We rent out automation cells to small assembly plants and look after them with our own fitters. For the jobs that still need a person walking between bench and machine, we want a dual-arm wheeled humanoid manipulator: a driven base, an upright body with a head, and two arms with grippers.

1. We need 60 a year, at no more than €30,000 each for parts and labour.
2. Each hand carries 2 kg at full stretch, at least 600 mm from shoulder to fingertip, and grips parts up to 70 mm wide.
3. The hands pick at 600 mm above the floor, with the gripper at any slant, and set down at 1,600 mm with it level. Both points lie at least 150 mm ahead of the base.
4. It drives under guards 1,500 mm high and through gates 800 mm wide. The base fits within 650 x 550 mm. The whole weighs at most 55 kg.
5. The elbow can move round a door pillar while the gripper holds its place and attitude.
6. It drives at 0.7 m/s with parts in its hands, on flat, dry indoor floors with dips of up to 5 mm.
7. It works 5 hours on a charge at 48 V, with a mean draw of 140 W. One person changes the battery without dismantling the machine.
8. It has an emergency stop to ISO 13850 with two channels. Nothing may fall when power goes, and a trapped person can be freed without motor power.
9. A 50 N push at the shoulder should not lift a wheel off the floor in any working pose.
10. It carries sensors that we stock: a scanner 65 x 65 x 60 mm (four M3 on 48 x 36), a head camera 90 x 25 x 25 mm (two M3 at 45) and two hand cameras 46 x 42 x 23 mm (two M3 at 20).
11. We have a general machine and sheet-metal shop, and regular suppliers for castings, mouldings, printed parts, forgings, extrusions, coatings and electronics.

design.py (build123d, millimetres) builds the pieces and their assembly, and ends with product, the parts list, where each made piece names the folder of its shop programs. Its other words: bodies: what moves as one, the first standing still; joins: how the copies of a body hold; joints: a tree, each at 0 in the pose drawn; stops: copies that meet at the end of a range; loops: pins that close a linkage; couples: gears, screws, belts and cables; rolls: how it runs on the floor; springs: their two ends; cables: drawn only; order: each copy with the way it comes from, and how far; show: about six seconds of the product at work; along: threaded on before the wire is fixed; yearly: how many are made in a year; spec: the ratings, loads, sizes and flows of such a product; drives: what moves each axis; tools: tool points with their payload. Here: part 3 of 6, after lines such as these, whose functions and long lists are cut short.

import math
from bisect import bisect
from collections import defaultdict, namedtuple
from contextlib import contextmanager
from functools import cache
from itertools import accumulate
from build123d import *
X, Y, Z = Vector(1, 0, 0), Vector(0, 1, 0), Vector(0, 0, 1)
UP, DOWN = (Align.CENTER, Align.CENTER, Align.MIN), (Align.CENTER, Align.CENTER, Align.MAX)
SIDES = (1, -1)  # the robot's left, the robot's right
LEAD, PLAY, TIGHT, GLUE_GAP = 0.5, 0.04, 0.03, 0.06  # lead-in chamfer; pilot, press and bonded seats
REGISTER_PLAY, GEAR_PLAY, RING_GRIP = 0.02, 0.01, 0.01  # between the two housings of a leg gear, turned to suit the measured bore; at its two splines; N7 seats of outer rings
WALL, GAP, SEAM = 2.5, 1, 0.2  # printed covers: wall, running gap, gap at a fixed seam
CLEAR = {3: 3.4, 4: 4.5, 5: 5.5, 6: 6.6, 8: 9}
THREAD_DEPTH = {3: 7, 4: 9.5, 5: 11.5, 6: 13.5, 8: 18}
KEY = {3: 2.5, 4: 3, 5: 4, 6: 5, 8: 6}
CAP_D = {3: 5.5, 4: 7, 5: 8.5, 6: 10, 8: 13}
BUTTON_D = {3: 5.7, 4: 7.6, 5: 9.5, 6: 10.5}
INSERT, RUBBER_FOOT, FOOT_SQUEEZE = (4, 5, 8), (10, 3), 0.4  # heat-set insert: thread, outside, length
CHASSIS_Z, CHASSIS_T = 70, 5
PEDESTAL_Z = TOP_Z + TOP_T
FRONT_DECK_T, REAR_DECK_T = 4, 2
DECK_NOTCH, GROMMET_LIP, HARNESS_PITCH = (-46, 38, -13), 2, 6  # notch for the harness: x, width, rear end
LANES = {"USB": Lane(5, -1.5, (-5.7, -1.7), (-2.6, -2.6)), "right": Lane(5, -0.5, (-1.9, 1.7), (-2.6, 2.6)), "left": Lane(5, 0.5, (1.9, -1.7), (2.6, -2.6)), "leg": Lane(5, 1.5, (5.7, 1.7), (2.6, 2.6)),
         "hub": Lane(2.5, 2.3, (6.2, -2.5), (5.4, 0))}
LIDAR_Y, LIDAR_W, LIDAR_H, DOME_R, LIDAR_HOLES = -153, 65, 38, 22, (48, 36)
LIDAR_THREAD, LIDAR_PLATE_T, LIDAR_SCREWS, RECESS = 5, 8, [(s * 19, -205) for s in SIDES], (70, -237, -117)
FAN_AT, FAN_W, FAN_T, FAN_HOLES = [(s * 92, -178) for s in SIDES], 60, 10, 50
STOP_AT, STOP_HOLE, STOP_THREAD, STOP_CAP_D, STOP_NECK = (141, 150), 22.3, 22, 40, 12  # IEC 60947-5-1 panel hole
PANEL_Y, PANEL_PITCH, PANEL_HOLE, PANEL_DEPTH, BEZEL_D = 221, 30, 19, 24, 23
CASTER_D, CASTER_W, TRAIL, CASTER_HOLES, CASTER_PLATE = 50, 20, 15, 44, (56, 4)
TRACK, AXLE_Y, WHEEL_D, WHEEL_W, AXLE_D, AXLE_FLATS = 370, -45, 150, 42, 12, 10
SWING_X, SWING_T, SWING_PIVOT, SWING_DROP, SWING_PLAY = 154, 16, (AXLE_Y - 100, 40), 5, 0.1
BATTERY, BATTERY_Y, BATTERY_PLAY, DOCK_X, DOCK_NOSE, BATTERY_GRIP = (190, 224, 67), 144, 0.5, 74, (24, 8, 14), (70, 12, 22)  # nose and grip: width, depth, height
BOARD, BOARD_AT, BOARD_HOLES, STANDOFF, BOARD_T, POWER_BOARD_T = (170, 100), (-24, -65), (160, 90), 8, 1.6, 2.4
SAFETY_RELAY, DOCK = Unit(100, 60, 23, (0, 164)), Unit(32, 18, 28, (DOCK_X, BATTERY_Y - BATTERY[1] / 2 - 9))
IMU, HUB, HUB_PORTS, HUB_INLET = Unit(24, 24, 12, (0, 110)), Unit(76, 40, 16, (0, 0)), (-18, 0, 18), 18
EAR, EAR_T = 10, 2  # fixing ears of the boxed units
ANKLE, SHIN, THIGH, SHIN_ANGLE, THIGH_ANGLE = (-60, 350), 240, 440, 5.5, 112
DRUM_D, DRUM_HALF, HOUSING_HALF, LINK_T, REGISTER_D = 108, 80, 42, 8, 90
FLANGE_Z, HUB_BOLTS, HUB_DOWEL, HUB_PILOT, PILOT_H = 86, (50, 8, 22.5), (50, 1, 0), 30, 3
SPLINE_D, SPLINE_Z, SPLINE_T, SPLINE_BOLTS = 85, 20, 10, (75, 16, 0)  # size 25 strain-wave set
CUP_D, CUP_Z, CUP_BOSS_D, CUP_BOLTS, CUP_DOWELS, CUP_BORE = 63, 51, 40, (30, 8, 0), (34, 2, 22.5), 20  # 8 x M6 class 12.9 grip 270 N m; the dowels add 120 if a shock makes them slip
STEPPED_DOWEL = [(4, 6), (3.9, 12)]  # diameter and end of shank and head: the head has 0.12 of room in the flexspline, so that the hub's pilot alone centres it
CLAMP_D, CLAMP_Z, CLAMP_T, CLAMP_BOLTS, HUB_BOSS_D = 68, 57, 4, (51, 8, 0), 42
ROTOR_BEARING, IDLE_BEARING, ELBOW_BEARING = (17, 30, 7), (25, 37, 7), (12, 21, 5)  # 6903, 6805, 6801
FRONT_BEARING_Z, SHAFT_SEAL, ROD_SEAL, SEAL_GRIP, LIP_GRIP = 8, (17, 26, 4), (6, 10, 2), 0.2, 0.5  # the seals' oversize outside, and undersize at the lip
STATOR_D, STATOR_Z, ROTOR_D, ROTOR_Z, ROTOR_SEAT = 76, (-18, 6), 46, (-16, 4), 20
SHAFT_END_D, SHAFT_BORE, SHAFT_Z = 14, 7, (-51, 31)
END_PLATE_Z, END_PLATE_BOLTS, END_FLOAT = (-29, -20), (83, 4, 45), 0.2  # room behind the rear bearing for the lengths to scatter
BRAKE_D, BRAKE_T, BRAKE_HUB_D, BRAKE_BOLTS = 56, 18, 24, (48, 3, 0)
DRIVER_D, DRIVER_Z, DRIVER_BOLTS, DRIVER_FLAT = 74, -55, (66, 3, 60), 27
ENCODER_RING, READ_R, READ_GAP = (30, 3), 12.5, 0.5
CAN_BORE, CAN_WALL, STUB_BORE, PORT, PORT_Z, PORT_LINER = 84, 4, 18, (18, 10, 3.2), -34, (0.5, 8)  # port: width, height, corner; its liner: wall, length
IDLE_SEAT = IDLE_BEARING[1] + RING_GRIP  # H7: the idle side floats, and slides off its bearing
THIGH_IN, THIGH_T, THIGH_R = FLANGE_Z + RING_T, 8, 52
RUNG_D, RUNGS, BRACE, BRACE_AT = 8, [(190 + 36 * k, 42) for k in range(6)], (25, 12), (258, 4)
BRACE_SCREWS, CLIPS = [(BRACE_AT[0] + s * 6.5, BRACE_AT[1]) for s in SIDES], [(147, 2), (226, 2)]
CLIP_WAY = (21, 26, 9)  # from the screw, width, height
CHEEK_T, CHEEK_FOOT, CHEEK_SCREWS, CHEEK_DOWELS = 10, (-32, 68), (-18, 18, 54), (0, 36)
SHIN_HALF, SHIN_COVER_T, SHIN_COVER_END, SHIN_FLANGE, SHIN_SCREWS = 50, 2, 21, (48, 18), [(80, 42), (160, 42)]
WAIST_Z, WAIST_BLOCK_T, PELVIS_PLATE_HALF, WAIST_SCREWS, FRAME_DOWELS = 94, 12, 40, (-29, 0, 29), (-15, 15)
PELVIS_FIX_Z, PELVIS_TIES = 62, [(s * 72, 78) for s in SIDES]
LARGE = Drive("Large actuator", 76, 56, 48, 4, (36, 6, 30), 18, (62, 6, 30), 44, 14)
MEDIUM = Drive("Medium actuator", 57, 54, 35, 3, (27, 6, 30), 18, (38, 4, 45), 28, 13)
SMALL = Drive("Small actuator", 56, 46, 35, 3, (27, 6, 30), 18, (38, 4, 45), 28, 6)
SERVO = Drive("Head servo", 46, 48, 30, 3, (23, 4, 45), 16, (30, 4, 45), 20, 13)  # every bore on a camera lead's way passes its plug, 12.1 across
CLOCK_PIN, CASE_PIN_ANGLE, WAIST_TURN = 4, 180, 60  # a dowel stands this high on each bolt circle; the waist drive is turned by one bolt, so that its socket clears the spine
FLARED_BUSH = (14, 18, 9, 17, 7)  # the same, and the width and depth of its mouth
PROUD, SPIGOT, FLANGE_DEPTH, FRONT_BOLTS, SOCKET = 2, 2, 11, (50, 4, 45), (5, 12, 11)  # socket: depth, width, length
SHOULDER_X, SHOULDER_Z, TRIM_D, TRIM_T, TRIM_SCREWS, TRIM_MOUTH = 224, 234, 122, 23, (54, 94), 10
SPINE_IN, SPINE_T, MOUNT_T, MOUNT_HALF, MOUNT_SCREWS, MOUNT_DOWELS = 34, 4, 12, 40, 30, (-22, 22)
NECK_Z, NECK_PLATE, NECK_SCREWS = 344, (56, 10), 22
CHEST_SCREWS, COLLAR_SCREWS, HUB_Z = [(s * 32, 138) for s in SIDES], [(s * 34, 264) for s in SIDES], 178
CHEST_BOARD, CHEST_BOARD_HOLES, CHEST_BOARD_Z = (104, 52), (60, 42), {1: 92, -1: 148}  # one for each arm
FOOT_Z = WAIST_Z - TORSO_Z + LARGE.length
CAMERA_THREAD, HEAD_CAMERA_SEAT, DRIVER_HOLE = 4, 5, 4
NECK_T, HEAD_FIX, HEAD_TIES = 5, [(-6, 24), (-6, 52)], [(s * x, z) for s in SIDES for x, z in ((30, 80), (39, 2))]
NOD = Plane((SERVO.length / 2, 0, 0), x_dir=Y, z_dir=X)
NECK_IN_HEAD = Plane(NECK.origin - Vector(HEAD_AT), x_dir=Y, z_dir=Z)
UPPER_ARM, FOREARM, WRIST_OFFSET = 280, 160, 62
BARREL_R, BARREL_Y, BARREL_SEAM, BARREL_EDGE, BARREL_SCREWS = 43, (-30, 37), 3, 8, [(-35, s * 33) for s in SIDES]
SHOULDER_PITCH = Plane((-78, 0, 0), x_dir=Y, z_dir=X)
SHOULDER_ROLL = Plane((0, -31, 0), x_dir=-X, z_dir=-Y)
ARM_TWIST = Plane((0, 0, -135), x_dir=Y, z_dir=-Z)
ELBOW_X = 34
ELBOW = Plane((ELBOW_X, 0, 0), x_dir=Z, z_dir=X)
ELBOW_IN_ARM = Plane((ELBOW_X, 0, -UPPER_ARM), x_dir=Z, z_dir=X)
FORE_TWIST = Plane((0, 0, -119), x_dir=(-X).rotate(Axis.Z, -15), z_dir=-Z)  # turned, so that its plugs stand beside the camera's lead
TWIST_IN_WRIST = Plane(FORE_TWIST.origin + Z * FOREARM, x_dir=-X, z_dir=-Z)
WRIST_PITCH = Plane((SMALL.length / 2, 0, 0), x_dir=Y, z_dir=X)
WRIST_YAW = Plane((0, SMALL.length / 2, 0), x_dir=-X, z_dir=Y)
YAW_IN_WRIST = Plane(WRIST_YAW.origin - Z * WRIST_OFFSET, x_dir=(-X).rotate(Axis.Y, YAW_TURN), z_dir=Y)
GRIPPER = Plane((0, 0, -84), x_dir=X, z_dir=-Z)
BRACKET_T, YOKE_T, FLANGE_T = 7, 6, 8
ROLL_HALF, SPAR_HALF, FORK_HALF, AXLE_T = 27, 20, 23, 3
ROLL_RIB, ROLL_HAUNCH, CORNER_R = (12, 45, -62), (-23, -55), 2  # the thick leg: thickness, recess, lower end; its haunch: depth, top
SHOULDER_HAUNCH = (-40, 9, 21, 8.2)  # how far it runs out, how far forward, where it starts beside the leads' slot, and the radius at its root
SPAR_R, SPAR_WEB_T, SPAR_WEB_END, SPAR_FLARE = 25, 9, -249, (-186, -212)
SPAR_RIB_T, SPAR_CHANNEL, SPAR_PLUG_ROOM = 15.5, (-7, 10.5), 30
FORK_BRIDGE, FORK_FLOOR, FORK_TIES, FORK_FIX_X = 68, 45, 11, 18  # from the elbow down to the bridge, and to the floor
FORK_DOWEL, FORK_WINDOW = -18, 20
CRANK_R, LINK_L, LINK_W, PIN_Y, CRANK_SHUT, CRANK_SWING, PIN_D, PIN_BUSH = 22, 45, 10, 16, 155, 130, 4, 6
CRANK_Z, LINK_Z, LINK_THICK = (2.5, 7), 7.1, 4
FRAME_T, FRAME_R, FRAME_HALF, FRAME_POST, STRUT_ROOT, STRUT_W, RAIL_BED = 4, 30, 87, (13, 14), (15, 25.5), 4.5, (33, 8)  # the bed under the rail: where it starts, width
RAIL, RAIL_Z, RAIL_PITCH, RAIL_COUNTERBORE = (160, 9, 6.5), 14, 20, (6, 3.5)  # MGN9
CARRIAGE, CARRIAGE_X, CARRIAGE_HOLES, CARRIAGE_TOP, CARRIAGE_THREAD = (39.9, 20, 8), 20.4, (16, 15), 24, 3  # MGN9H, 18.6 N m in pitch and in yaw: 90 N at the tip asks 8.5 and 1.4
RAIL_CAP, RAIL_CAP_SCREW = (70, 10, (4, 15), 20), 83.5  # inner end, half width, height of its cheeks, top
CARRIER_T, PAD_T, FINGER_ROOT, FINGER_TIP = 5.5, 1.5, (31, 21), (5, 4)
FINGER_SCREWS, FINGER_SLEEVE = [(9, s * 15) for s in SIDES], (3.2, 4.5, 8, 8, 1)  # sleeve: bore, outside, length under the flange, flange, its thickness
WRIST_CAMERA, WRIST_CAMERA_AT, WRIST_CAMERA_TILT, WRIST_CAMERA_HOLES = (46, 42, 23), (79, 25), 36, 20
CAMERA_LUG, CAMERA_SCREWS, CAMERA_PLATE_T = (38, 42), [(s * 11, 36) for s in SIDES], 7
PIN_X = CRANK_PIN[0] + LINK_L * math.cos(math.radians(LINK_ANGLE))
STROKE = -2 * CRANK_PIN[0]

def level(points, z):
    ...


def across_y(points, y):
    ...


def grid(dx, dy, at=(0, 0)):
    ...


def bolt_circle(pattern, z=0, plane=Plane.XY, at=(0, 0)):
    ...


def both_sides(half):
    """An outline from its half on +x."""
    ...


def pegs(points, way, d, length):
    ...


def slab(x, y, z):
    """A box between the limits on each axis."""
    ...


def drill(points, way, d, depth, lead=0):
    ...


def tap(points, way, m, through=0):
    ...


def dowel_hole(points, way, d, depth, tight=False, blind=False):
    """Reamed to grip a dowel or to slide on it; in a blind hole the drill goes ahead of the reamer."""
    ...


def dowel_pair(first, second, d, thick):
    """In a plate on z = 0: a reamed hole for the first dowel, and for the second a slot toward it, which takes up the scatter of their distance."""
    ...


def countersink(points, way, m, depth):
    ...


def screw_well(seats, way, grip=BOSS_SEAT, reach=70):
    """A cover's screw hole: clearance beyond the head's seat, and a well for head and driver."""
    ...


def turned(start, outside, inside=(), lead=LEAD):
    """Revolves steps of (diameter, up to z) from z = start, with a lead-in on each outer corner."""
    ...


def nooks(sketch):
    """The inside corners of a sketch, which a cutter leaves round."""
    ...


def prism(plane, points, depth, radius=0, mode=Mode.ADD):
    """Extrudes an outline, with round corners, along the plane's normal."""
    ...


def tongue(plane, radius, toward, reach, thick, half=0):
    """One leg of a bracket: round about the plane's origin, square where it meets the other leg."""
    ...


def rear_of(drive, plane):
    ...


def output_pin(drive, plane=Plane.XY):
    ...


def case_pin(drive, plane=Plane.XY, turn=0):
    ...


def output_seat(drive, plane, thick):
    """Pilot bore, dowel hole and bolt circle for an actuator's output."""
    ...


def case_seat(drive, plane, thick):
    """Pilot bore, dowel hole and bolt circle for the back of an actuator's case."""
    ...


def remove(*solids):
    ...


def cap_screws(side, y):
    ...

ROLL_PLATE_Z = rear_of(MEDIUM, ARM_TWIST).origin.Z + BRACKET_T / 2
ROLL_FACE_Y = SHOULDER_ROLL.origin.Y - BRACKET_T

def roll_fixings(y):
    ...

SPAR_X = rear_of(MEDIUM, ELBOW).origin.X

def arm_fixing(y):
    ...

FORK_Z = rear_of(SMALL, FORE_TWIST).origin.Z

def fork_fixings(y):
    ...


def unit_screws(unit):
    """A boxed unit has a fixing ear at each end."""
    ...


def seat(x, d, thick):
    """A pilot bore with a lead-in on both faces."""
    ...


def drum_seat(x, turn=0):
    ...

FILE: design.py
def hub_seat(x, thick):
    seat(x, HUB_PILOT, thick)
    dowel_hole(bolt_circle(HUB_DOWEL, at=(x, 0)), Z, 5, thick)
    drill(bolt_circle(HUB_BOLTS, at=(x, 0)), Z, CLEAR[6], thick)


def cheek_blank():
    """Stands on the top plate and leans forward to the ankle."""
    (front, rear), (y, z), r = CHEEK_FOOT, ANKLE, DRUM_D / 2
    foot = PEDESTAL_Z - z
    with BuildSketch() as outline:
        with BuildLine():
            brow = CenterArc((0, 0), r, 35, 180)
            Polyline(brow @ 1, (front - y, foot + 40), (front - y, foot), (rear - y, foot), (rear - y, foot + 30), brow @ 0)
        make_face()
        with Locations((55, -72)):
            Circle(22, mode=Mode.SUBTRACT)
    extrude(outline.sketch, CHEEK_T, dir=Z)
    tap([(at - y, foot, CHEEK_T / 2) for at in CHEEK_SCREWS], Y, 6)


def make_drive_cheek():
    with BuildPart() as part:
        cheek_blank()
        hub_seat(0, CHEEK_T)
        dowel_hole([(at - ANKLE[0], PEDESTAL_Z - ANKLE[1], CHEEK_T / 2) for at in CHEEK_DOWELS], Y, 5, 8, tight=True, blind=True)
    return part.part


def make_idle_cheek():
    """Its bearing places it, so it has no dowels: with three screws out it slides off sideways, and the leg stands on the crossed roller bearing."""
    with BuildPart() as part:
        cheek_blank()
        drill([(0, 0, CHEEK_T)], -Z, IDLE_SEAT, IDLE_BEARING[2], LEAD)
        drill([(0, 0, 0)], Z, 31, CHEEK_T)
    return part.part


def make_shin_plate():
    with BuildPart() as part:
        with BuildSketch():
            with Locations((0, 0), (SHIN, 0)):
                Circle(DRUM_D / 2)
            with Locations((SHIN / 2, 0)):
                Rectangle(SHIN, 2 * SHIN_HALF)
                RectangleRounded(SHIN - DRUM_D - 16, 2 * SHIN_HALF - 34, 20, mode=Mode.SUBTRACT)
        extrude(amount=LINK_T)
        drum_seat(0)
        drum_seat(SHIN, 180)
        tap(level(SHIN_SCREWS, 0), Z, 3, LINK_T)
    return part.part


def make_thigh_plate():
    """Straight along the rungs, cranked in behind them."""
    with BuildPart() as part:
        with BuildSketch():
            with BuildLine():
                knee, hip = CenterArc((0, 0), THIGH_R, 90, 205), CenterArc((THIGH, 0), THIGH_R, 90, -205)
                Polyline(knee @ 1, (110, -8), (THIGH - 110, -8), hip @ 1)
                Line(hip @ 0, knee @ 0)
            make_face()
            for x, y, length in ((95, 20, 80), (187, 16, 54), (335, 14, 104)):
                with Locations((x, y)):
                    SlotOverall(length, 24, mode=Mode.SUBTRACT)
        extrude(amount=THIGH_T)
        for x in (0, THIGH):
            hub_seat(x, THIGH_T)
        drill(level(RUNGS, 0), Z, CLEAR[4], THIGH_T)
        drill(level(BRACE_SCREWS, 0), Z, CLEAR[5], THIGH_T)
        tap(level(CLIPS, 0), Z, 4, THIGH_T)
    return part.part


def make_rung():
    with BuildPart() as part:
        Cylinder(RUNG_D / 2, 2 * THIGH_IN)
        for s in SIDES:
            tap([(0, 0, s * THIGH_IN)], -Z * s, 4)
    return part.part


def make_brace():
    with BuildPart() as part:
        Box(*BRACE, 2 * THIGH_IN)
        for s in SIDES:
            tap([(x - BRACE_AT[0], 0, s * THIGH_IN) for x, _ in BRACE_SCREWS], -Z * s, 5)
    return part.part


def make_cable_clip():
    with BuildPart() as part:
        with BuildSketch(Plane.YZ):
            end = CLIP_WAY[0] + CLIP_WAY[1] / 2 + WALL
            Polygon((-6, 0), (end, 0), (end, 10), (5.5, 10), (5.5, 3), (-6, 3), align=None)
            with Locations((CLIP_WAY[0], 3)):
                RectangleRounded(*CLIP_WAY[1:], 2, mode=Mode.SUBTRACT)
        extrude(amount=6, both=True)
        drill([(0, 0, 0)], Z, CLEAR[4], 3)
    return part.part


WAIST_SCREW_Z = WAIST_Z - WAIST_BLOCK_T / 2


def make_pelvis_plate():
    with BuildPart() as part:
        with BuildSketch():
            Circle(DRUM_D / 2)
            Rectangle(WAIST_Z, 2 * PELVIS_PLATE_HALF, align=(Align.MIN, Align.CENTER))
            with Locations((PELVIS_FIX_Z + 6, 0)):
                SlotOverall(44, 18, rotation=90, mode=Mode.SUBTRACT)
        extrude(amount=LINK_T)
        drum_seat(0)
        drill([(WAIST_SCREW_Z, y, 0) for y in WAIST_SCREWS], Z, CLEAR[5], LINK_T)
        dowel_hole([(WAIST_SCREW_Z, y, 0) for y in FRAME_DOWELS], Z, 4, LINK_T)
        tap([(PELVIS_FIX_Z, -PELVIS_PLATE_HALF, LINK_T / 2)], Y, 3)
    return part.part


# ================================================================ frame of torso and head
def make_waist_block():
    with BuildPart() as part:
        Box(2 * HOUSING_HALF, 2 * PELVIS_PLATE_HALF - 4, WAIST_BLOCK_T, align=DOWN)
        output_seat(LARGE, Plane((0, 0, 0), x_dir=Y, z_dir=-Z), WAIST_BLOCK_T)
        drill([(0, 0, -WAIST_BLOCK_T)], Z, LARGE.out_pilot, WAIST_BLOCK_T, LEAD)
        for s in SIDES:
            tap([(s * HOUSING_HALF, y, -WAIST_BLOCK_T / 2) for y in WAIST_SCREWS], -X * s, 5)
            dowel_hole([(s * HOUSING_HALF, y, -WAIST_BLOCK_T / 2) for y in FRAME_DOWELS], -X * s, 4, 8, tight=True, blind=True)
    return part.part


def make_drive_mount():
    """Holds the waist or a shoulder actuator between the spine plates; lies in the actuator's frame."""
    with BuildPart() as part:
        with Locations((0, 0, -LARGE.length)):
            Box(2 * SPINE_IN, 2 * MOUNT_HALF, MOUNT_T, align=DOWN)
        case_seat(LARGE, Plane.XY, MOUNT_T)
        dowel_hole(case_pin(LARGE, turn=WAIST_TURN), -Z, LARGE.m, MOUNT_T)
        for s in SIDES:
            tap([(s * SPINE_IN, k * MOUNT_SCREWS, -LARGE.length - MOUNT_T / 2) for k in SIDES], -X * s, 5)
            dowel_hole([(s * SPINE_IN, y, -LARGE.length - MOUNT_T / 2) for y in MOUNT_DOWELS], -X * s, 4, 6, tight=True, blind=True)
    return part.part


NECK_PLATE_Z = NECK_Z - SERVO.length - NECK_PLATE[1] / 2
MOUNT_X = SHOULDER_X + SHOULDER_PITCH.origin.X - LARGE.length
SPINE_M5 = [(s * MOUNT_SCREWS, FOOT_Z + MOUNT_T / 2) for s in SIDES] + grid(2 * MOUNT_X - MOUNT_T, 2 * MOUNT_SCREWS, (0, SHOULDER_Z))
SPINE_DOWELS = [(x, FOOT_Z + MOUNT_T / 2) for x in MOUNT_DOWELS] + [(s * (MOUNT_X - MOUNT_T / 2), SHOULDER_Z + z) for s in SIDES for z in MOUNT_DOWELS]
SPINE_M4 = [(s * NECK_SCREWS, NECK_PLATE_Z) for s in SIDES]


def make_neck_plate():
    width, thick = NECK_PLATE
    with BuildPart() as part:
        with Locations((0, 0, -SERVO.length)):
            Box(2 * SPINE_IN, width, thick, align=DOWN)
        case_seat(SERVO, Plane.XY, thick)
        for s in SIDES:
            tap([(s * SPINE_IN, k * NECK_SCREWS, -SERVO.length - thick / 2) for k in SIDES], -X * s, 4)
    return part.part


def hub_screws():
    return [(x, HUB_Z) for x, _ in unit_screws(HUB)]


def chest_board_screws():
    return [p for z in CHEST_BOARD_Z.values() for p in grid(*CHEST_BOARD_HOLES, (0, z))]


def make_spine_plate():
    top, low, high = NECK_Z - SERVO.length, SHOULDER_Z - MOUNT_HALF, SHOULDER_Z + MOUNT_HALF - 2
    half = [(MOUNT_HALF, FOOT_Z), (MOUNT_HALF, low - 36), (MOUNT_X, low), (MOUNT_X, high), (NECK_PLATE[0] / 2 + 14, high), (NECK_PLATE[0] / 2, top)]
    with BuildPart() as part:
        with BuildSketch() as outline:
            Polygon(*both_sides(half), align=None)
            fillet(outline.vertices(), 3)
            for y, width, height in ((SHOULDER_Z - 10, 116, 50), (119, 40, 94)):
                with Locations((0, y)):
                    RectangleRounded(width, height, 12, mode=Mode.SUBTRACT)
        extrude(amount=SPINE_T)
        drill(level(SPINE_M5, 0), Z, CLEAR[5], SPINE_T)
        drill(level(SPINE_M4, 0), Z, CLEAR[4], SPINE_T)
        for first, second in zip(SPINE_DOWELS[::2], SPINE_DOWELS[1::2]):
            dowel_pair(first, second, 4, SPINE_T)
        tap(level(CHEST_SCREWS + COLLAR_SCREWS + hub_screws() + chest_board_screws(), 0), Z, 3, SPINE_T)
    return part.part


def make_neck_bracket():
    side, (_, y, z) = rear_of(SMALL, NOD), NECK_IN_HEAD.origin
    with BuildPart() as part:
        tongue(NECK_IN_HEAD, 19, -X, NECK_T - side.origin.X, NECK_T)
        with BuildSketch(Plane.YZ.offset(side.origin.X - NECK_T)):
            with BuildLine():
                crown = CenterArc((0, 0), 25, 20, 185)
                Polyline(crown @ 1, (y - 19, z + NECK_T + 1), (y - 19, z), (y + 19, z), (y + 19, z + NECK_T + 1), crown @ 0)
            make_face()
        extrude(amount=NECK_T, dir=X)
        output_seat(SERVO, NECK_IN_HEAD, NECK_T)
        case_seat(SMALL, NOD, NECK_T)
    return part.part


def make_head_plate():
    with BuildPart() as part:
        tongue(Plane.XY, 18, Y, HEAD_FIX[1][1] + 8, NECK_T)
        output_seat(SMALL, Plane.XY, NECK_T)
        tap(level(HEAD_FIX, 0), Z, 3, NECK_T)
    return part.part

# ================================================================ cores of the arm
def make_shoulder_bracket():
    plate, half = rear_of(LARGE, SHOULDER_ROLL), LARGE.d / 2
    back, flange = plate.origin.Y + BRACKET_T, SHOULDER_PITCH.origin.X + FLANGE_T
    reach, front, inner, root = SHOULDER_HAUNCH
    with BuildPart() as part:
        tongue(plate, half, -X, -SHOULDER_PITCH.origin.X, -BRACKET_T)
        with BuildSketch(SHOULDER_PITCH):
            with BuildLine():
                nose = CenterArc((0, 0), 25, 120, 120)
                Polyline(nose @ 1, (front, -half), (back, -half), (back, half), (front, half), nose @ 0)
            make_face()
        extrude(amount=FLANGE_T, dir=X)
        for s in SIDES:  # these carry the pitch moment past the slot
            add(slab((flange, reach), (front, plate.origin.Y), (s * inner, s * half)))
        fillet([part.edges().sort_by_distance((flange, (front + plate.origin.Y) / 2, s * inner))[0] for s in SIDES], root)
        output_seat(LARGE, SHOULDER_PITCH, FLANGE_T)
        case_seat(LARGE, SHOULDER_ROLL, BRACKET_T)
        with BuildSketch(plate):  # the leads run in this slot to the roll axis
            SlotCenterPoint((39, 0), (58, 0), 13)
            Polygon((0, 0), (21, -11), (28, -6.5), (28, 6.5), (21, 11), align=None)
        extrude(amount=-BRACKET_T, mode=Mode.SUBTRACT)
        drill(across_y(BARREL_SCREWS, back), -Y, CLEAR[3], BRACKET_T)
    return part.part


def make_roll_bracket():
    plate, face = rear_of(MEDIUM, ARM_TWIST), SHOULDER_ROLL.origin.Y
    (thick, recess, low), (deep, top), foot = ROLL_RIB, ROLL_HAUNCH, plate.origin.Z
    with BuildPart() as part:
        tongue(SHOULDER_ROLL, ROLL_HALF, -Z, -foot, BRACKET_T)
        tongue(SHOULDER_ROLL, ROLL_HALF, -Z, -low, thick)
        drill([(0, face - thick, 0)], Y, recess, thick - BRACKET_T)
        prism(plate.offset(-BRACKET_T), [(ROLL_FACE_Y, -ROLL_HALF), (14, -ROLL_HALF), (ROLL_HALF, -14), (ROLL_HALF, 14), (14, ROLL_HALF), (ROLL_FACE_Y, ROLL_HALF)], BRACKET_T)
        add(slab((-ROLL_HALF, ROLL_HALF), (face, deep), (foot, top)))
        fillet([part.edges().sort_by_distance(corner)[0] for corner in ((0, face, top), (0, deep, foot + BRACKET_T))], CORNER_R)
        output_seat(LARGE, SHOULDER_ROLL, BRACKET_T)
        case_seat(MEDIUM, ARM_TWIST, BRACKET_T)
        tap(cap_screws(1, ROLL_FACE_Y) + cap_screws(-1, ROLL_FACE_Y), Y, 3, BRACKET_T)
        tap(roll_fixings(ROLL_HALF), -Y, 3)
        for s in SIDES:
            tap([(s * ROLL_HALF, 0, ROLL_PLATE_Z)], -X * s, 3)
    return part.part


def make_arm_spar():
    plate, back, top = rear_of(MEDIUM, ELBOW_IN_ARM), Plane.YZ.offset(SPAR_X - YOKE_T), ARM_TWIST.origin.Z
    with BuildPart() as part:
        tongue(ARM_TWIST, SPAR_HALF, -X, YOKE_T - SPAR_X, BRACKET_T)
        tongue(plate, SPAR_R, Z, UPPER_ARM + top, -YOKE_T, SPAR_HALF)
        prism(back, [(0, -UPPER_ARM), (SPAR_R, -UPPER_ARM), (SPAR_R, SPAR_FLARE[1]), (0, SPAR_FLARE[1])], YOKE_T)
        prism(back, [(-SPAR_HALF, SPAR_WEB_END), (SPAR_R, SPAR_WEB_END), (SPAR_R, SPAR_FLARE[1]), (SPAR_HALF, SPAR_FLARE[0]), (SPAR_HALF, top), (-SPAR_HALF, top)], SPAR_RIB_T)
        with BuildSketch(back.offset(SPAR_WEB_T)):  # between the ribs: the leads, the elbow's plugs and the key for the top screws
            with Locations((sum(SPAR_CHANNEL) / 2, top - BRACKET_T)):
                RectangleRounded(SPAR_CHANNEL[1] - SPAR_CHANNEL[0], UPPER_ARM / 2, 4.2, align=(Align.CENTER, Align.MAX))
        extrude(amount=SPAR_RIB_T, mode=Mode.SUBTRACT)
        with BuildSketch(back.offset(YOKE_T)):  # down to the actuator's seat, in front of its socket
            with Locations((sum(SPAR_CHANNEL) / 2, SPAR_WEB_END)):
                RectangleRounded(SPAR_CHANNEL[1] - SPAR_CHANNEL[0], 2 * SPAR_PLUG_ROOM, 4.2)
        extrude(amount=SPAR_RIB_T, mode=Mode.SUBTRACT)
        with BuildSketch(back):
            with Locations((-SPAR_HALF - 82, -213)):  # behind the hollow of the elbow
                Circle(90)
            with Locations((4, -220)):  # way for the leads
                SlotOverall(48, 13, rotation=90)
        extrude(amount=SPAR_RIB_T, mode=Mode.SUBTRACT)
        output_seat(MEDIUM, ARM_TWIST, BRACKET_T)
        case_seat(MEDIUM, ELBOW_IN_ARM, YOKE_T)
        tap(arm_fixing(SPAR_HALF), -Y, 3)
    return part.part


def make_elbow_axle():
    shoulder = ELBOW_X + SPAR_X - YOKE_T
    with BuildPart() as part:
        turned(-3, [(MEDIUM.case_pilot - PLAY, 0), (48, AXLE_T), (ELBOW_BEARING[0] + 2.5, shoulder), (ELBOW_BEARING[0] + RING_GRIP / 2, shoulder + ELBOW_BEARING[2])], lead=0.3)
        countersink(bolt_circle(MEDIUM.case_bolts, AXLE_T), -Z, 3, AXLE_T)
    return part.part


def fork_ties(x):
    return [Vector(x, s * FORK_TIES, FORK_Z + BRACKET_T / 2) for s in SIDES]


def make_elbow_fork():
    with BuildPart() as part:
        tongue(ELBOW, FORK_HALF, -Z, -FORK_Z, YOKE_T)
        add(slab((-ELBOW_X, ELBOW_X), (-FORK_HALF, FORK_HALF), (FORK_Z, FORK_Z + BRACKET_T)))
        output_seat(MEDIUM, ELBOW, YOKE_T)
        case_seat(SMALL, FORE_TWIST, BRACKET_T)
        drill([(-ELBOW_X + 1.5, 0, FORK_Z)], Z, 13, BRACKET_T)  # way for the leads
        tap(fork_ties(-ELBOW_X), X, 3)
        dowel_hole([(-ELBOW_X, FORK_DOWEL, FORK_Z + BRACKET_T / 2)], X, 3, 6, tight=True, blind=True)
        tap(fork_fixings(FORK_HALF), -Y, 3)
    return part.part


def make_idle_arm():
    """The fork's second cheek; z = 0 is its outer face."""
    with BuildPart() as part:
        tongue(Plane.XY, FORK_HALF, X, -FORK_Z, YOKE_T)
        drill([(0, 0, YOKE_T)], -Z, ELBOW_BEARING[1] - RING_GRIP, ELBOW_BEARING[2], 0.3)
        drill([(0, 0, 0)], Z, ELBOW_BEARING[1] - 3.5, YOKE_T)
        drill([(-p.Z, p.Y, 0) for p in fork_ties(0)], Z, CLEAR[3], YOKE_T)
        dowel_hole([(-FORK_Z - BRACKET_T / 2, FORK_DOWEL, 0)], Z, 3, YOKE_T)
    return part.part


def make_twist_yoke():
    with BuildPart() as part:
        tongue(TWIST_IN_WRIST, SMALL.d / 2 - 1, -X, SMALL.length / 2 + YOKE_T, YOKE_T)
        tongue(rear_of(SMALL, WRIST_PITCH), SMALL.d / 2 - 1, Z, TWIST_IN_WRIST.origin.Z, -YOKE_T)
        output_seat(SMALL, TWIST_IN_WRIST, YOKE_T)
        case_seat(SMALL, WRIST_PITCH, YOKE_T)
    return part.part


def make_pitch_yoke():
    inner, outer, near, far = SMALL.length / 2, SMALL.length / 2 + YOKE_T, -19, -42
    with BuildPart() as part:
        with BuildSketch(Plane.YZ.offset(inner)):
            with BuildLine():
                hub = CenterArc((0, 0), 20, -25, 165)
                Polyline(hub @ 1, (-inner + 1, 4), (-outer, near), (-outer, far), (4, far), hub @ 0)
            make_face()
        extrude(amount=YOKE_T, dir=X)
        with BuildSketch(Plane.XZ.offset(inner)):
            with BuildLine():
                nose = CenterArc((0, -WRIST_OFFSET), 26, 130, 220)
                Polyline(nose @ 1, (outer, far), (outer, near), (inner - 8, near), nose @ 0)
            make_face()
        extrude(amount=YOKE_T, dir=-Y)
        output_seat(SMALL, WRIST_PITCH, YOKE_T)
        case_seat(SMALL, YAW_IN_WRIST, YOKE_T)
    return part.part


def make_yaw_yoke():
    plate = rear_of(SMALL, GRIPPER)
    with BuildPart() as part:
        tongue(WRIST_YAW, 24, -Z, -plate.origin.Z, YOKE_T)
        tongue(plate, 24, Y, SMALL.length / 2 + YOKE_T, -YOKE_T)
        output_seat(SMALL, WRIST_YAW, YOKE_T)
        case_seat(SMALL, GRIPPER, YOKE_T)
    return part.part


# ================================================================ gripper
def carriage_screws(row, z):
    return [Vector(CARRIAGE_X + row * CARRIAGE_HOLES[0] / 2, s * CARRIAGE_HOLES[1] / 2, z) for s in SIDES]


RAIL_HOLES = [(k + 0.5) * RAIL_PITCH for k in range(-4, 4)]
RAIL_SCREWS = [(x, 0) for x in RAIL_HOLES if abs(x) > RAIL_BED[0]]


def make_gripper_frame():
    (post_l, post_w), (root_x, root_y), face = FRAME_POST, STRUT_ROOT, FRAME_T - PROUD
    neck = FRAME_HALF - post_l
    slope = (root_y - post_w / 2) / (neck - root_x)
    edge = lambda x: post_w / 2 + slope * (neck - x)
    bed, side = RAIL_BED[0], RAIL_BED[1] / 2
    point = neck - (side + STRUT_W - post_w / 2) / slope
    with BuildPart() as part:
        with BuildSketch(Plane.XY.offset(-PROUD)) as outline:
            Polygon(*both_sides([(root_x, -root_y), (neck, -post_w / 2), (FRAME_HALF, -post_w / 2), (FRAME_HALF, post_w / 2), (neck, post_w / 2), (root_x, root_y)]), align=None)
            Circle(FRAME_R)
            Rectangle(*CAMERA_LUG, align=(Align.CENTER, Align.MIN))
            fillet(nooks(outline.sketch_local), 3.2)
        extrude(amount=FRAME_T)
        for s in SIDES:
            for k in SIDES:
                prism(Plane.XY.offset(-PROUD), [(s * x, k * y) for x, y in ((bed, side), (point, side), (bed, edge(bed) - STRUT_W))][::s * k], FRAME_T, 2.1, Mode.SUBTRACT)
            with BuildSketch() as seat:
                Polygon(*[(s * x, y) for x, y in ((bed, -side), (neck, -side), (neck, -post_w / 2), (FRAME_HALF, -post_w / 2), (FRAME_HALF, post_w / 2), (neck, post_w / 2), (neck, side), (bed, side))][::s], align=None)
                fillet(nooks(seat.sketch_local), 2.1)
            extrude(seat.sketch, RAIL_Z, dir=Z)
        drill([(0, 0, face)], -Z, 40, FRAME_T)
        countersink(bolt_circle(FRONT_BOLTS, face), -Z, 3, FRAME_T)
        tap(level(RAIL_SCREWS + [(s * RAIL_CAP_SCREW, 0) for s in SIDES], RAIL_Z), -Z, 3)
        tap(level(CAMERA_SCREWS, face), -Z, 3, FRAME_T)
    return part.part


def make_crank():
    low, top = CRANK_Z
    with BuildPart() as part:
        with BuildSketch(Plane.XY.offset(low)) as outline:
            Circle(19)
            SlotCenterToCenter(2 * CRANK_R, LINK_W)
            fillet(nooks(outline.sketch_local), 4.5)
        extrude(amount=top - low)
        Cylinder(18, low, align=UP)
        drill([(0, 0, 0)], Z, SMALL.out_pilot, top, LEAD)
        dowel_hole(output_pin(SMALL), Z, SMALL.m, top)
        countersink(bolt_circle(SMALL.out_bolts, top), -Z, 3, top)
        tap([(s * CRANK_R, 0, top) for s in SIDES], -Z, 3, top)
    return part.part


def make_gripper_link():
    with BuildPart() as part:
        with BuildSketch():
            with Locations((LINK_L / 2, 0)):
                SlotCenterToCenter(LINK_L, LINK_W)
        extrude(amount=LINK_THICK)
        drill([(x, 0, LINK_THICK) for x in (0, LINK_L)], -Z, PIN_BUSH - TIGHT, LINK_THICK)
    return part.part


def make_finger_carrier():
    lug, top, end = LINK_Z + LINK_THICK + 0.2, CARRIAGE_TOP + CARRIER_T, CARRIAGE_X + CARRIAGE_HOLES[0] / 2 + 5
    with BuildPart() as part:
        prism(Plane.XY.offset(CARRIAGE_TOP), [(3, -PIN_Y - 5), (end, -PIN_Y - 5), (end, PIN_Y + 5), (3, PIN_Y + 5)], CARRIER_T, 4)
        add(pegs([(PIN_X, PIN_Y, lug)], Z, 9, CARRIAGE_TOP - lug))
        drill([(PIN_X, PIN_Y, lug)], Z, PIN_D - TIGHT, top - lug)
        countersink(carriage_screws(-1, top) + carriage_screws(1, top), -Z, 3, CARRIER_T)
        tap(level(FINGER_SCREWS, top), -Z, 3, CARRIER_T)
    return part.part


RAIL_SEAT_Z = RAIL_Z + RAIL[2] - RAIL_COUNTERBORE[1]


def make_rail_cap():
    """Wraps the frame's post, and stops the carriage at the rail's end."""
    (inner, half, cheeks, top), post = RAIL_CAP, FRAME_POST[1] / 2 + SEAM
    with BuildPart() as part:
        add(slab((CARRIAGE_X + CARRIAGE[0] / 2 + STROKE, FRAME_HALF + 1), (-half, half), (cheeks[0], top)))
        add(slab((inner, FRAME_HALF), (-half, half), cheeks))
        fillet(part.edges().filter_by(Axis.Z).group_by(Axis.X)[-1], 2)
        remove(slab((0, FRAME_HALF + 1), (-post, post), (0, RAIL_Z)), slab((0, RAIL[0] / 2 + SEAM), (-post, post), (0, top)))
        drill([(RAIL_CAP_SCREW, 0, top)], -Z, CLEAR[3], top - RAIL_Z)
    return part.part


WRIST_CAMERA_PLANE = Plane((0, *WRIST_CAMERA_AT), x_dir=X, z_dir=(0, -math.sin(math.radians(WRIST_CAMERA_TILT)), math.cos(math.radians(WRIST_CAMERA_TILT))))


def wrist_camera_screws():
    return bolt_circle((WRIST_CAMERA_HOLES, 2, 0), -WRIST_CAMERA[2] / 2 - CAMERA_PLATE_T, WRIST_CAMERA_PLANE)


def make_camera_bracket():
    face, back, t = FRAME_T - PROUD, -WRIST_CAMERA[2] / 2, CAMERA_PLATE_T
    along = lambda up, z: tuple(WRIST_CAMERA_PLANE.from_local_coords((0, up, z)))[1:]
    heel = -WRIST_CAMERA[1] / 2 - 1
    with BuildPart() as part:
        prism(Plane.YZ.offset(-CAMERA_LUG[0] / 2), [(FRAME_R + 1, face), (CAMERA_LUG[1] + 2, face), along(heel - 8, back - t), along(10, back - t), along(10, back), along(heel, back), along(heel, back + 14), (CAMERA_LUG[1], face + t + 3),
                                                    (CAMERA_LUG[1], face + t), (FRAME_R + 1, face + t)], CAMERA_LUG[0])
        drill(level(CAMERA_SCREWS, face), Z, CLEAR[3], t)
        screw_well(wrist_camera_screws(), WRIST_CAMERA_PLANE.z_dir, t, 20)
    return part.part


# ================================================================ bought parts, to their catalogue sizes
def hex_socket(z, across, depth):
    with BuildSketch(Plane.XY.offset(z)) as socket:
        RegularPolygon(across / 2, 6, major_radius=False)
    extrude(socket.sketch, depth, dir=-Z, mode=Mode.SUBTRACT)


def make_cap_screw(m, length):  # ISO 4762
    with BuildPart() as part:
        turned(-length, [(m, 0), (CAP_D[m], m)], lead=0)
        hex_socket(m, KEY[m], 0.55 * m)
    return part.part


def make_button_screw(m, length):  # ISO 7380
    with BuildPart() as part:
        with BuildSketch(Plane.XZ):
            Polygon((0, -length), (m / 2, -length), (m / 2, 0), (BUTTON_D[m] / 2, 0), (BUTTON_D[m] / 2, 0.1 * m), (0.75 * m, 0.36 * m), (0.45 * m, 0.55 * m), (0, 0.55 * m), align=None)
        revolve()
        hex_socket(0.55 * m, KEY[m] - (1 if m > 4 else 0.5), 0.35 * m)
    return part.part


def make_countersunk_screw(m, length):  # ISO 10642
    with BuildPart() as part:
        Cylinder(m / 2, length, align=DOWN)
        Cone(m / 2, 1.12 * m, 0.62 * m, align=DOWN)
        hex_socket(0, KEY[m] - (1 if m > 4 else 0.5), 0.38 * m)
    return part.part


def make_tapping_screw(length):
    with BuildPart() as part:
        with BuildSketch(Plane.XZ):
            Polygon((0, -length), (0.3, -length), (1.45, 2.3 - length), (1.45, 0), (2.75, 0), (2.75, 1.4), (1.8, 2.4), (0, 2.4), align=None)
        revolve()
        with Locations((0, 0, 2.4)):
            for angle in (0, 90):
                Box(3, 0.7, 1.4, rotation=(0, 0, angle), align=DOWN, mode=Mode.SUBTRACT)
    return part.part


def make_ring(bore, d, width, z=0):
    with BuildPart() as part:
        turned(z, [(d, z + width)], [(bore, z + width)] if bore else (), lead=0.3)
    return part.part


def race_split(size):
    return round(size[0] + 0.32 * (size[1] - size[0]), 1)


def make_inner_race(size):
    return make_ring(size[0], race_split(size), size[2])


def make_outer_race(size):
    return make_ring(race_split(size) + 0.4, size[1], size[2])


def make_shoulder_screw(d, length, m, thread, head):
    with BuildPart() as part:
        turned(-thread, [(m, 0), (d - PLAY, length), (head[0], length + head[1])], lead=0)
        hex_socket(length + head[1], d / 2, head[1] * 0.6)
    return part.part


def make_nut(d, across, height):
    with BuildPart() as part:
        with BuildSketch():
            RegularPolygon(across / 2, 6, major_radius=False)
            Circle(d / 2, mode=Mode.SUBTRACT)
        extrude(amount=height)
    return part.part


def make_finger_sleeve():
    bore, d, length, flange_d, flange_t = FINGER_SLEEVE
    with BuildPart() as part:
        turned(0, [(d, length), (flange_d, length + flange_t)], [(bore, length + flange_t)], lead=0)
    return part.part


def make_stepped_dowel():
    with BuildPart() as part:
        turned(0, STEPPED_DOWEL, lead=0.3)
    return part.part


def make_standoff(length):
    with BuildPart() as part:
        with BuildSketch():
            RegularPolygon(2.75, 6, major_radius=False)
        extrude(amount=length)
        Cylinder(1.5, 5, align=DOWN)
        drill([(0, 0, length)], -Z, 3, 6.5)
    return part.part


def make_actuator_case(drive):
    back = -drive.length
    with BuildPart() as part:
        turned(back - SPIGOT, [(drive.case_pilot - PLAY, back), (drive.d, back + 14), (drive.d - 1, back + 15), (drive.d, -PROUD - 9), (drive.d - 1, -PROUD - 8), (drive.d, -PROUD)],
               [(drive.bore, -FLANGE_DEPTH), (drive.flange_d + 0.1, -PROUD)])
        drill(bolt_circle(drive.case_bolts, back), Z, drive.m, THREAD_DEPTH[drive.m])
        add(pegs(case_pin(drive), -Z, drive.m, CLOCK_PIN))
        if drive is SMALL:
            drill(bolt_circle(FRONT_BOLTS, -PROUD), -Z, 3, THREAD_DEPTH[3])
        remove(slab((drive.d / 2 - SOCKET[0], drive.d), (-SOCKET[1] / 2, SOCKET[1] / 2), (back, back + SOCKET[2])))  # keyed twin socket for power and CAN
    return part.part


def make_actuator_output(drive):
    with BuildPart() as part:
        turned(-FLANGE_DEPTH + 0.05, [(drive.flange_d, 0), (drive.out_pilot - PLAY, SPIGOT)], [(drive.bore, SPIGOT)], lead=0.3)
        drill(bolt_circle(drive.out_bolts), -Z, drive.m, THREAD_DEPTH[drive.m])
        add(pegs(output_pin(drive), Z, drive.m, CLOCK_PIN))
    return part.part


def make_circular_spline():
    with BuildPart() as part:
        turned(SPLINE_Z, [(SPLINE_D - GEAR_PLAY, SPLINE_Z + SPLINE_T)], [(CUP_D + 0.2, SPLINE_Z + SPLINE_T)])
        drill(bolt_circle(SPLINE_BOLTS, SPLINE_Z), Z, CLEAR[4], SPLINE_T)
    return part.part


def make_flexspline():
    with BuildPart() as part:
        turned(SPLINE_Z + 0.5, [(CUP_D, CUP_Z + 1), (CUP_BOSS_D, CLAMP_Z)], [(CUP_D - 1.6, CUP_Z), (CUP_BORE, CLAMP_Z)], lead=0)
        drill(bolt_circle(CUP_BOLTS, CUP_Z), Z, CLEAR[6], CLAMP_Z - CUP_Z)
        dowel_hole(bolt_circle(CUP_DOWELS, CUP_Z), Z, 4, CLAMP_Z - CUP_Z)
    return part.part


def make_wave_generator():
    with BuildPart() as part:
        turned(SPLINE_Z + 1, [(CUP_D - 1.8, SPLINE_Z + SPLINE_T), (28, SHAFT_Z[1])], [(SHAFT_END_D, SHAFT_Z[1])], lead=0.3)
    return part.part


def make_stator():
    low, high = STATOR_Z
    with BuildPart() as part:
        turned(low, [(STATOR_D - 6, low + 4), (STATOR_D - GLUE_GAP, high)], [(ROTOR_D + 1, high)])
        with Locations((0, 0, low)):
            with PolarLocations(ROTOR_D / 2, 18):
                Box(18, 1.5, high - low, align=UP, mode=Mode.SUBTRACT)
    return part.part


def make_brake():
    front = END_PLATE_Z[0]
    with BuildPart() as part:
        turned(front - BRAKE_T, [(BRAKE_D, front - 7), (BRAKE_D - 2, front - 6), (BRAKE_D, front)], [(BRAKE_HUB_D + 0.4, front)])
        drill(bolt_circle(BRAKE_BOLTS, front), -Z, CLEAR[3], BRAKE_T)
    return part.part


def make_servo_driver():
    back = DRIVER_Z - BOARD_T
    with BuildPart() as part:
        add(pegs([(0, 0, back)], Z, DRIVER_D, BOARD_T))
        remove(slab((DRIVER_FLAT, DRIVER_D), (-DRIVER_D, DRIVER_D), (back, DRIVER_Z)))
        drill(bolt_circle(DRIVER_BOLTS, back), Z, 3.2, BOARD_T)
        with Locations((0, 0, DRIVER_Z)):  # reads the output's magnet
            Box(5, 5, 1, align=UP)
        with Locations((READ_R, 0, DRIVER_Z)):  # reads the rotor's ring by the difference between poles, so the magnet doesn't disturb it
            Box(5, 5, SHAFT_Z[0] - READ_GAP - DRIVER_Z, align=UP)
        with Locations((-16, 0, back)):
            with GridLocations(9, 10, 2, 3):  # bridge
                Box(6, 6, 1.5, align=DOWN)
        with Locations((-4, 24, back), (-4, -24, back)):
            Cylinder(5, 10, align=DOWN)
        with Locations((4, 0, back)):  # keyed sockets
            Box(10, 22, 5, align=DOWN)
    return part.part


AXLE_SHOULDER = SWING_X + SWING_T / 2 - TRACK / 2


def make_hub_motor_axle():
    with BuildPart() as part:
        turned(AXLE_SHOULDER - SWING_T - 11, [(AXLE_D, AXLE_SHOULDER), (22, -WHEEL_W / 2 + 6), (100, WHEEL_W / 2 - 6)], lead=0)
        for s in SIDES:
            remove(slab((-10, 10), (s * AXLE_FLATS / 2, s * 10), (-100, AXLE_SHOULDER)))
    return part.part


def make_hub_motor_wheel():
    with BuildPart() as part:
        Cylinder(WHEEL_D / 2, WHEEL_W)
        fillet(part.edges().filter_by(GeomType.CIRCLE), 8)
        Cylinder(50.1, WHEEL_W - 11.8, mode=Mode.SUBTRACT)
        Cylinder(11.05, WHEEL_W, align=DOWN, mode=Mode.SUBTRACT)
    return part.part


def make_caster_plate():
    width, thick = CASTER_PLATE
    with BuildPart() as part:
        with BuildSketch(Plane.XY.offset(CHASSIS_Z)):
            RectangleRounded(width, width, 5)
        extrude(amount=-thick)
        add(pegs([(0, 0, CHASSIS_Z - 9)], Z, 38, 6))
        drill([(0, 0, CHASSIS_Z - 9)], Z, 12.1, 7)
        drill(level(grid(CASTER_HOLES, CASTER_HOLES), CHASSIS_Z), -Z, CLEAR[4], thick)
    return part.part


def make_caster_fork():
    top, r = CHASSIS_Z - 9.05, CASTER_D / 2
    with BuildPart() as part:
        turned(top - 3, [(38, top), (12, top + 7)], lead=0)
        for x in (CASTER_W / 2 + 0.1, -CASTER_W / 2 - 2.6):
            prism(Plane.YZ.offset(x), [(-TRAIL - 9, r - 8), (-TRAIL + 8, r - 8), (14, top - 1), (-14, top - 1)], 2.5)
        add(pegs([(-CASTER_W / 2 - 5, -TRAIL, r)], X, 6, CASTER_W + 10))
    return part.part


def make_caster_wheel():
    with BuildPart() as part:
        Cylinder(CASTER_D / 2, CASTER_W)
        fillet(part.edges().filter_by(GeomType.CIRCLE), 5)
        Cylinder(3.05, CASTER_W, mode=Mode.SUBTRACT)
    return part.part


def make_battery():
    (_, length, height), (grip_w, grip_d, grip_h), (nose_w, nose_d, nose_h) = BATTERY, BATTERY_GRIP, DOCK_NOSE
    with BuildPart() as part:
        Box(*BATTERY, align=UP)
        fillet(part.edges(), 4)
        with Locations((DOCK_X, -length / 2, DOCK.height / 2)):
            Box(nose_w + SEAM, 2 * nose_d + GAP, nose_h + SEAM, mode=Mode.SUBTRACT)
        with Locations((0, length / 2, height / 2)):  # a recessed grip, with a lip to pull on
            Box(grip_w, 2 * grip_d, grip_h, mode=Mode.SUBTRACT)
        with Locations((0, length / 2 - grip_d, height / 2 + grip_h / 2)):
            Box(grip_w, grip_d - 3, grip_h, align=(Align.CENTER, Align.MIN, Align.CENTER), mode=Mode.SUBTRACT)
    return part.part


def make_battery_dock():
    (length, width, height, _), (nose_w, nose_d, nose_h) = DOCK, DOCK_NOSE
    with BuildPart() as part:
        with Locations((0, width / 2, height / 2)):
            Box(nose_w, 2 * nose_d, nose_h)
        chamfer(part.edges().group_by(Axis.Y)[-1], 1.5)
        Box(length, width, height, align=UP)
        Box(length + 2 * EAR, width, EAR_T, align=UP)
        drill(level(unit_screws(DOCK._replace(at=(0, 0))), 0), Z, CLEAR[3], EAR_T)
    return part.part


def make_lip_seal(bore, d, width):
    """As sold: over size outside, and under size at the lip."""
    return make_ring(bore - LIP_GRIP, d + SEAL_GRIP, width)


def make_port_liner():
    (width, height, corner), (wall, length) = PORT, PORT_LINER
    with BuildPart() as part:
        with BuildSketch():
            RectangleRounded(width - GLUE_GAP, height - GLUE_GAP, corner)
            RectangleRounded(width - 2 * wall, height - 2 * wall, corner - wall, mode=Mode.SUBTRACT)
        extrude(amount=length)
    return part.part


def make_flared_bush():
    bore, d, length, mouth, depth = FLARED_BUSH
    with BuildPart() as part:
        with BuildSketch(Plane.XZ):
            with BuildLine():
                flare = TangentArc((bore / 2, depth), (mouth / 2, 0), tangent=(0, -1))
                Polyline(flare @ 1, ((d - GLUE_GAP) / 2, 0), ((d - GLUE_GAP) / 2, length), (bore / 2, length), flare @ 0)
            make_face()
        revolve()
    return part.part


def make_insert():
    m, d, length = INSERT
    with BuildPart() as part:
        turned(-length, [(d, 0)], [(m, 0)], lead=0)
    return part.part


def make_rubber_foot():
    d, height = RUBBER_FOOT
    with BuildPart() as part:
        Cone(d / 2 - 0.8, d / 2, height, align=DOWN)
    return part.part


def make_deck_grommet():
    """Slides into the notch of the rear deck, and grips its edge and the trunks."""
    _, width, _ = DECK_NOTCH
    with BuildPart() as part:
        for grow, z, thick in ((-SEAL_GRIP, 0, REAR_DECK_T), (GROMMET_LIP, -GROMMET_LIP, GROMMET_LIP + SEAL_GRIP), (GROMMET_LIP, REAR_DECK_T - SEAL_GRIP, GROMMET_LIP + SEAL_GRIP)):
            with BuildSketch(Plane.XY.offset(z)):
                RectangleRounded(width + 2 * grow, 16 + 2 * grow, 5 + grow)
            extrude(amount=thick)
        for lane in LANES.values():
            drill([(lane.k * HARNESS_PITCH, 0, -GROMMET_LIP)], Z, lane.d, REAR_DECK_T + 2 * GROMMET_LIP)
    return part.part


def make_unit(unit):
    length, width, height, _ = unit
    with BuildPart() as part:
        Box(length, width, height, align=UP)
        Box(length + 2 * EAR, min(width, 30), EAR_T, align=UP)
        drill(level(unit_screws(unit._replace(at=(0, 0))), 0), Z, CLEAR[3], EAR_T)
        with Locations((0, 0, height)):
            with GridLocations(8, 1, length // 8 - 1, 1):
                Box(4, width, height / 8, align=DOWN, mode=Mode.SUBTRACT)
        for s in SIDES:  # sockets
            remove(slab((-length / 3, length / 3), (s * (width / 2 - 3), s * width), (height * 0.3, height * 0.7)))
    return part.part


def hub_ports():
    """The mouth of each socket, with x pointing out of it: three for the cameras on top, the trunk's below."""
    return [Plane((x, end * HUB.width / 2, HUB.height / 2), x_dir=Y * end, z_dir=Z) for x, end in (*((x, 1) for x in HUB_PORTS), (0, -1))]


def make_usb_hub():
    with BuildPart() as part:
        Box(HUB.length, HUB.width, HUB.height, align=UP)
        Box(HUB.length + 2 * EAR, 12, EAR_T, align=UP)
        drill(level(unit_screws(HUB), 0), Z, CLEAR[3], EAR_T)
        remove(*(Location(port) * slab((-6, 0), (-4.2, 4.2), (-1.3, 1.3)) for port in hub_ports()))  # USB-C
        drill([(HUB_INLET, -HUB.width / 2, HUB.height / 2)], Y, 5.5, 9)  # 12 V inlet
    return part.part


def make_fan():
    with BuildPart() as part:
        with BuildSketch():
            RectangleRounded(FAN_W, FAN_W, 4)
            Circle(FAN_W / 2 - 2, mode=Mode.SUBTRACT)
            Circle(12)
            with PolarLocations(20, 7):
                Rectangle(18, 5)
        extrude(amount=FAN_T)
        drill(level(grid(FAN_HOLES, FAN_HOLES), 0), Z, CLEAR[3], FAN_T)
    return part.part


def make_lidar():
    with BuildPart() as part:
        with BuildSketch():
            RectangleRounded(LIDAR_W, LIDAR_W, 9)
        extrude(amount=LIDAR_H - 4)
        for z in range(12, LIDAR_H - 8, 6):  # cooling fins
            remove(slab((-40, 40), (-40, 40), (z, z + 2.5)).cut(*pegs([(0, 0, 0)], Z, LIDAR_W - 3, LIDAR_H)))
        turned(LIDAR_H - 4, [(LIDAR_W - 6, LIDAR_H)], lead=1.5)
        add(pegs([(0, 4 - LIDAR_W / 2, 14)], -Y, 14, 14) + pegs([(0, -LIDAR_W / 2, 14)], -Y, 10, 34))  # M12 connector
        drill(level(grid(*LIDAR_HOLES), 0), Z, 3, LIDAR_THREAD)
    return part.part


def make_lidar_dome():
    with BuildPart() as part:
        with Locations((0, 0, 2)):
            Sphere(DOME_R, arc_size1=0, align=UP)
        Cylinder(DOME_R + 3, 2, align=UP)
    return part.part


def make_stop_collar():
    with BuildPart() as part:
        turned(-20, [(STOP_THREAD, 0), (STOP_CAP_D, STOP_NECK - 5), (22, STOP_NECK)])
    return part.part


def make_stop_cap():
    with BuildPart() as part:
        Cylinder(STOP_CAP_D / 2, 11, align=UP)
        fillet(part.edges().group_by(Axis.Z)[-1], 4)
    return part.part


def make_contact_block():
    with BuildPart() as part:
        Box(30, 30, 42, align=DOWN)
        drill([(0, 0, 0)], -Z, STOP_THREAD, 22)
    return part.part


def make_panel_unit(proud):
    with BuildPart() as part:
        turned(-PANEL_DEPTH, [(PANEL_HOLE, 0), (BEZEL_D, 2), (PANEL_HOLE - 3, proud)], lead=0.4)
    return part.part


def make_socket_cap():
    with BuildPart() as part:
        turned(2, [(PANEL_HOLE + 2, 9)], [(PANEL_HOLE - 3 - 2 * LIP_GRIP, 7), (0, 9)], lead=0)
    return part.part

def make_camera(size, radius, holes, plug_side):
    width, height, depth = size
    with BuildPart() as part:
        with BuildSketch(Plane.XY.offset(-depth / 2)):
            RectangleRounded(width, height, radius)
        extrude(amount=depth)
        fillet(part.edges().group_by(Axis.Z)[-1], 1.5)
        with BuildSketch(Plane.XY.offset(depth / 2)):
            RectangleRounded(width - 4, height - 5, radius - 2)
        extrude(amount=-1, mode=Mode.SUBTRACT)
        drill(bolt_circle((holes, 2, 0), -depth / 2), Z, 3, CAMERA_THREAD)
        remove(slab((plug_side * (width / 2 - 6), plug_side * width), (-4.2, 4.2), (-4.3, -1.7)))  # USB-C
    return part.part


def make_camera_glass(size, radius, lenses):
    width, height, _ = size
    with BuildPart() as part:
        with BuildSketch():
            RectangleRounded(width - 4, height - 5, radius - 2)
        extrude(amount=1)
        drill([(x, 0, 1) for x in lenses], -Z, 7, 0.4)
    return part.part


def make_usb_plug():
    with BuildPart() as part:
        add(slab((-6, 0), (-4.2, 4.2), (-1.3 - TIGHT / 2, 1.3 + TIGHT / 2)))
        with BuildSketch(Plane.YZ):
            RectangleRounded(11, 8, 2)
        extrude(amount=18)
    return part.part


def make_rail():
    length, width, height = RAIL
    holes = [(x, 0) for x in RAIL_HOLES]
    with BuildPart() as part:
        Box(length, width, height, align=UP)
        for s in SIDES:
            remove(slab((-length, length), (s * (width / 2 - 0.8), s * width), (3.2, 5)))
        drill(level(holes, height), -Z, 3.5, height)
        drill(level(holes, height), -Z, *RAIL_COUNTERBORE)
    return part.part


def make_carriage():
    length, width, height = CARRIAGE
    with BuildPart() as part:
        with Locations((CARRIAGE_X, 0, CARRIAGE_TOP)):
            Box(length, width, height, align=DOWN)
        remove(slab((-50, 50), (-RAIL[1] / 2 - 0.03, RAIL[1] / 2 + 0.03), (0, RAIL_Z + RAIL[2] + 0.03)))
        for s in SIDES:
            add(slab((CARRIAGE_X - length / 2, CARRIAGE_X + length / 2), (s * (RAIL[1] / 2 - 0.7), s * (RAIL[1] / 2 + 1)), (RAIL_Z + 3.23, RAIL_Z + 4.97)))
        drill(carriage_screws(1, CARRIAGE_TOP) + carriage_screws(-1, CARRIAGE_TOP), -Z, 3, CARRIAGE_THREAD)
    return part.part


def make_status_light():
    with BuildPart() as part:
        turned(-6, [(SMALL.bore - GLUE_GAP, 0), (10, 6)], lead=1)
    return part.part


# ================================================================ where each copy sits, and the order in which it goes in
places, bodies, joins, joints, drives, couples, loops, stops, springs, tools = defaultdict(list), defaultdict(list), [], [], [], [], [], [], [], []
order = []
open_steps = [order]
pins, fasteners = {}, {}  # machine screws go in with medium thread-locker, and the faces round each grease room with liquid gasket
SCREW_KINDS = {"Screw": ("ISO4762", make_cap_screw), "Bright screw": ("ISO4762", make_cap_screw), "Button screw": ("ISO7380", make_button_screw), "Countersunk screw": ("ISO10642", make_countersunk_screw),
               "Bright countersunk screw": ("ISO10642", make_countersunk_screw)}


def listed(vector):
    return [round(v, 10) + 0.0 for v in vector]
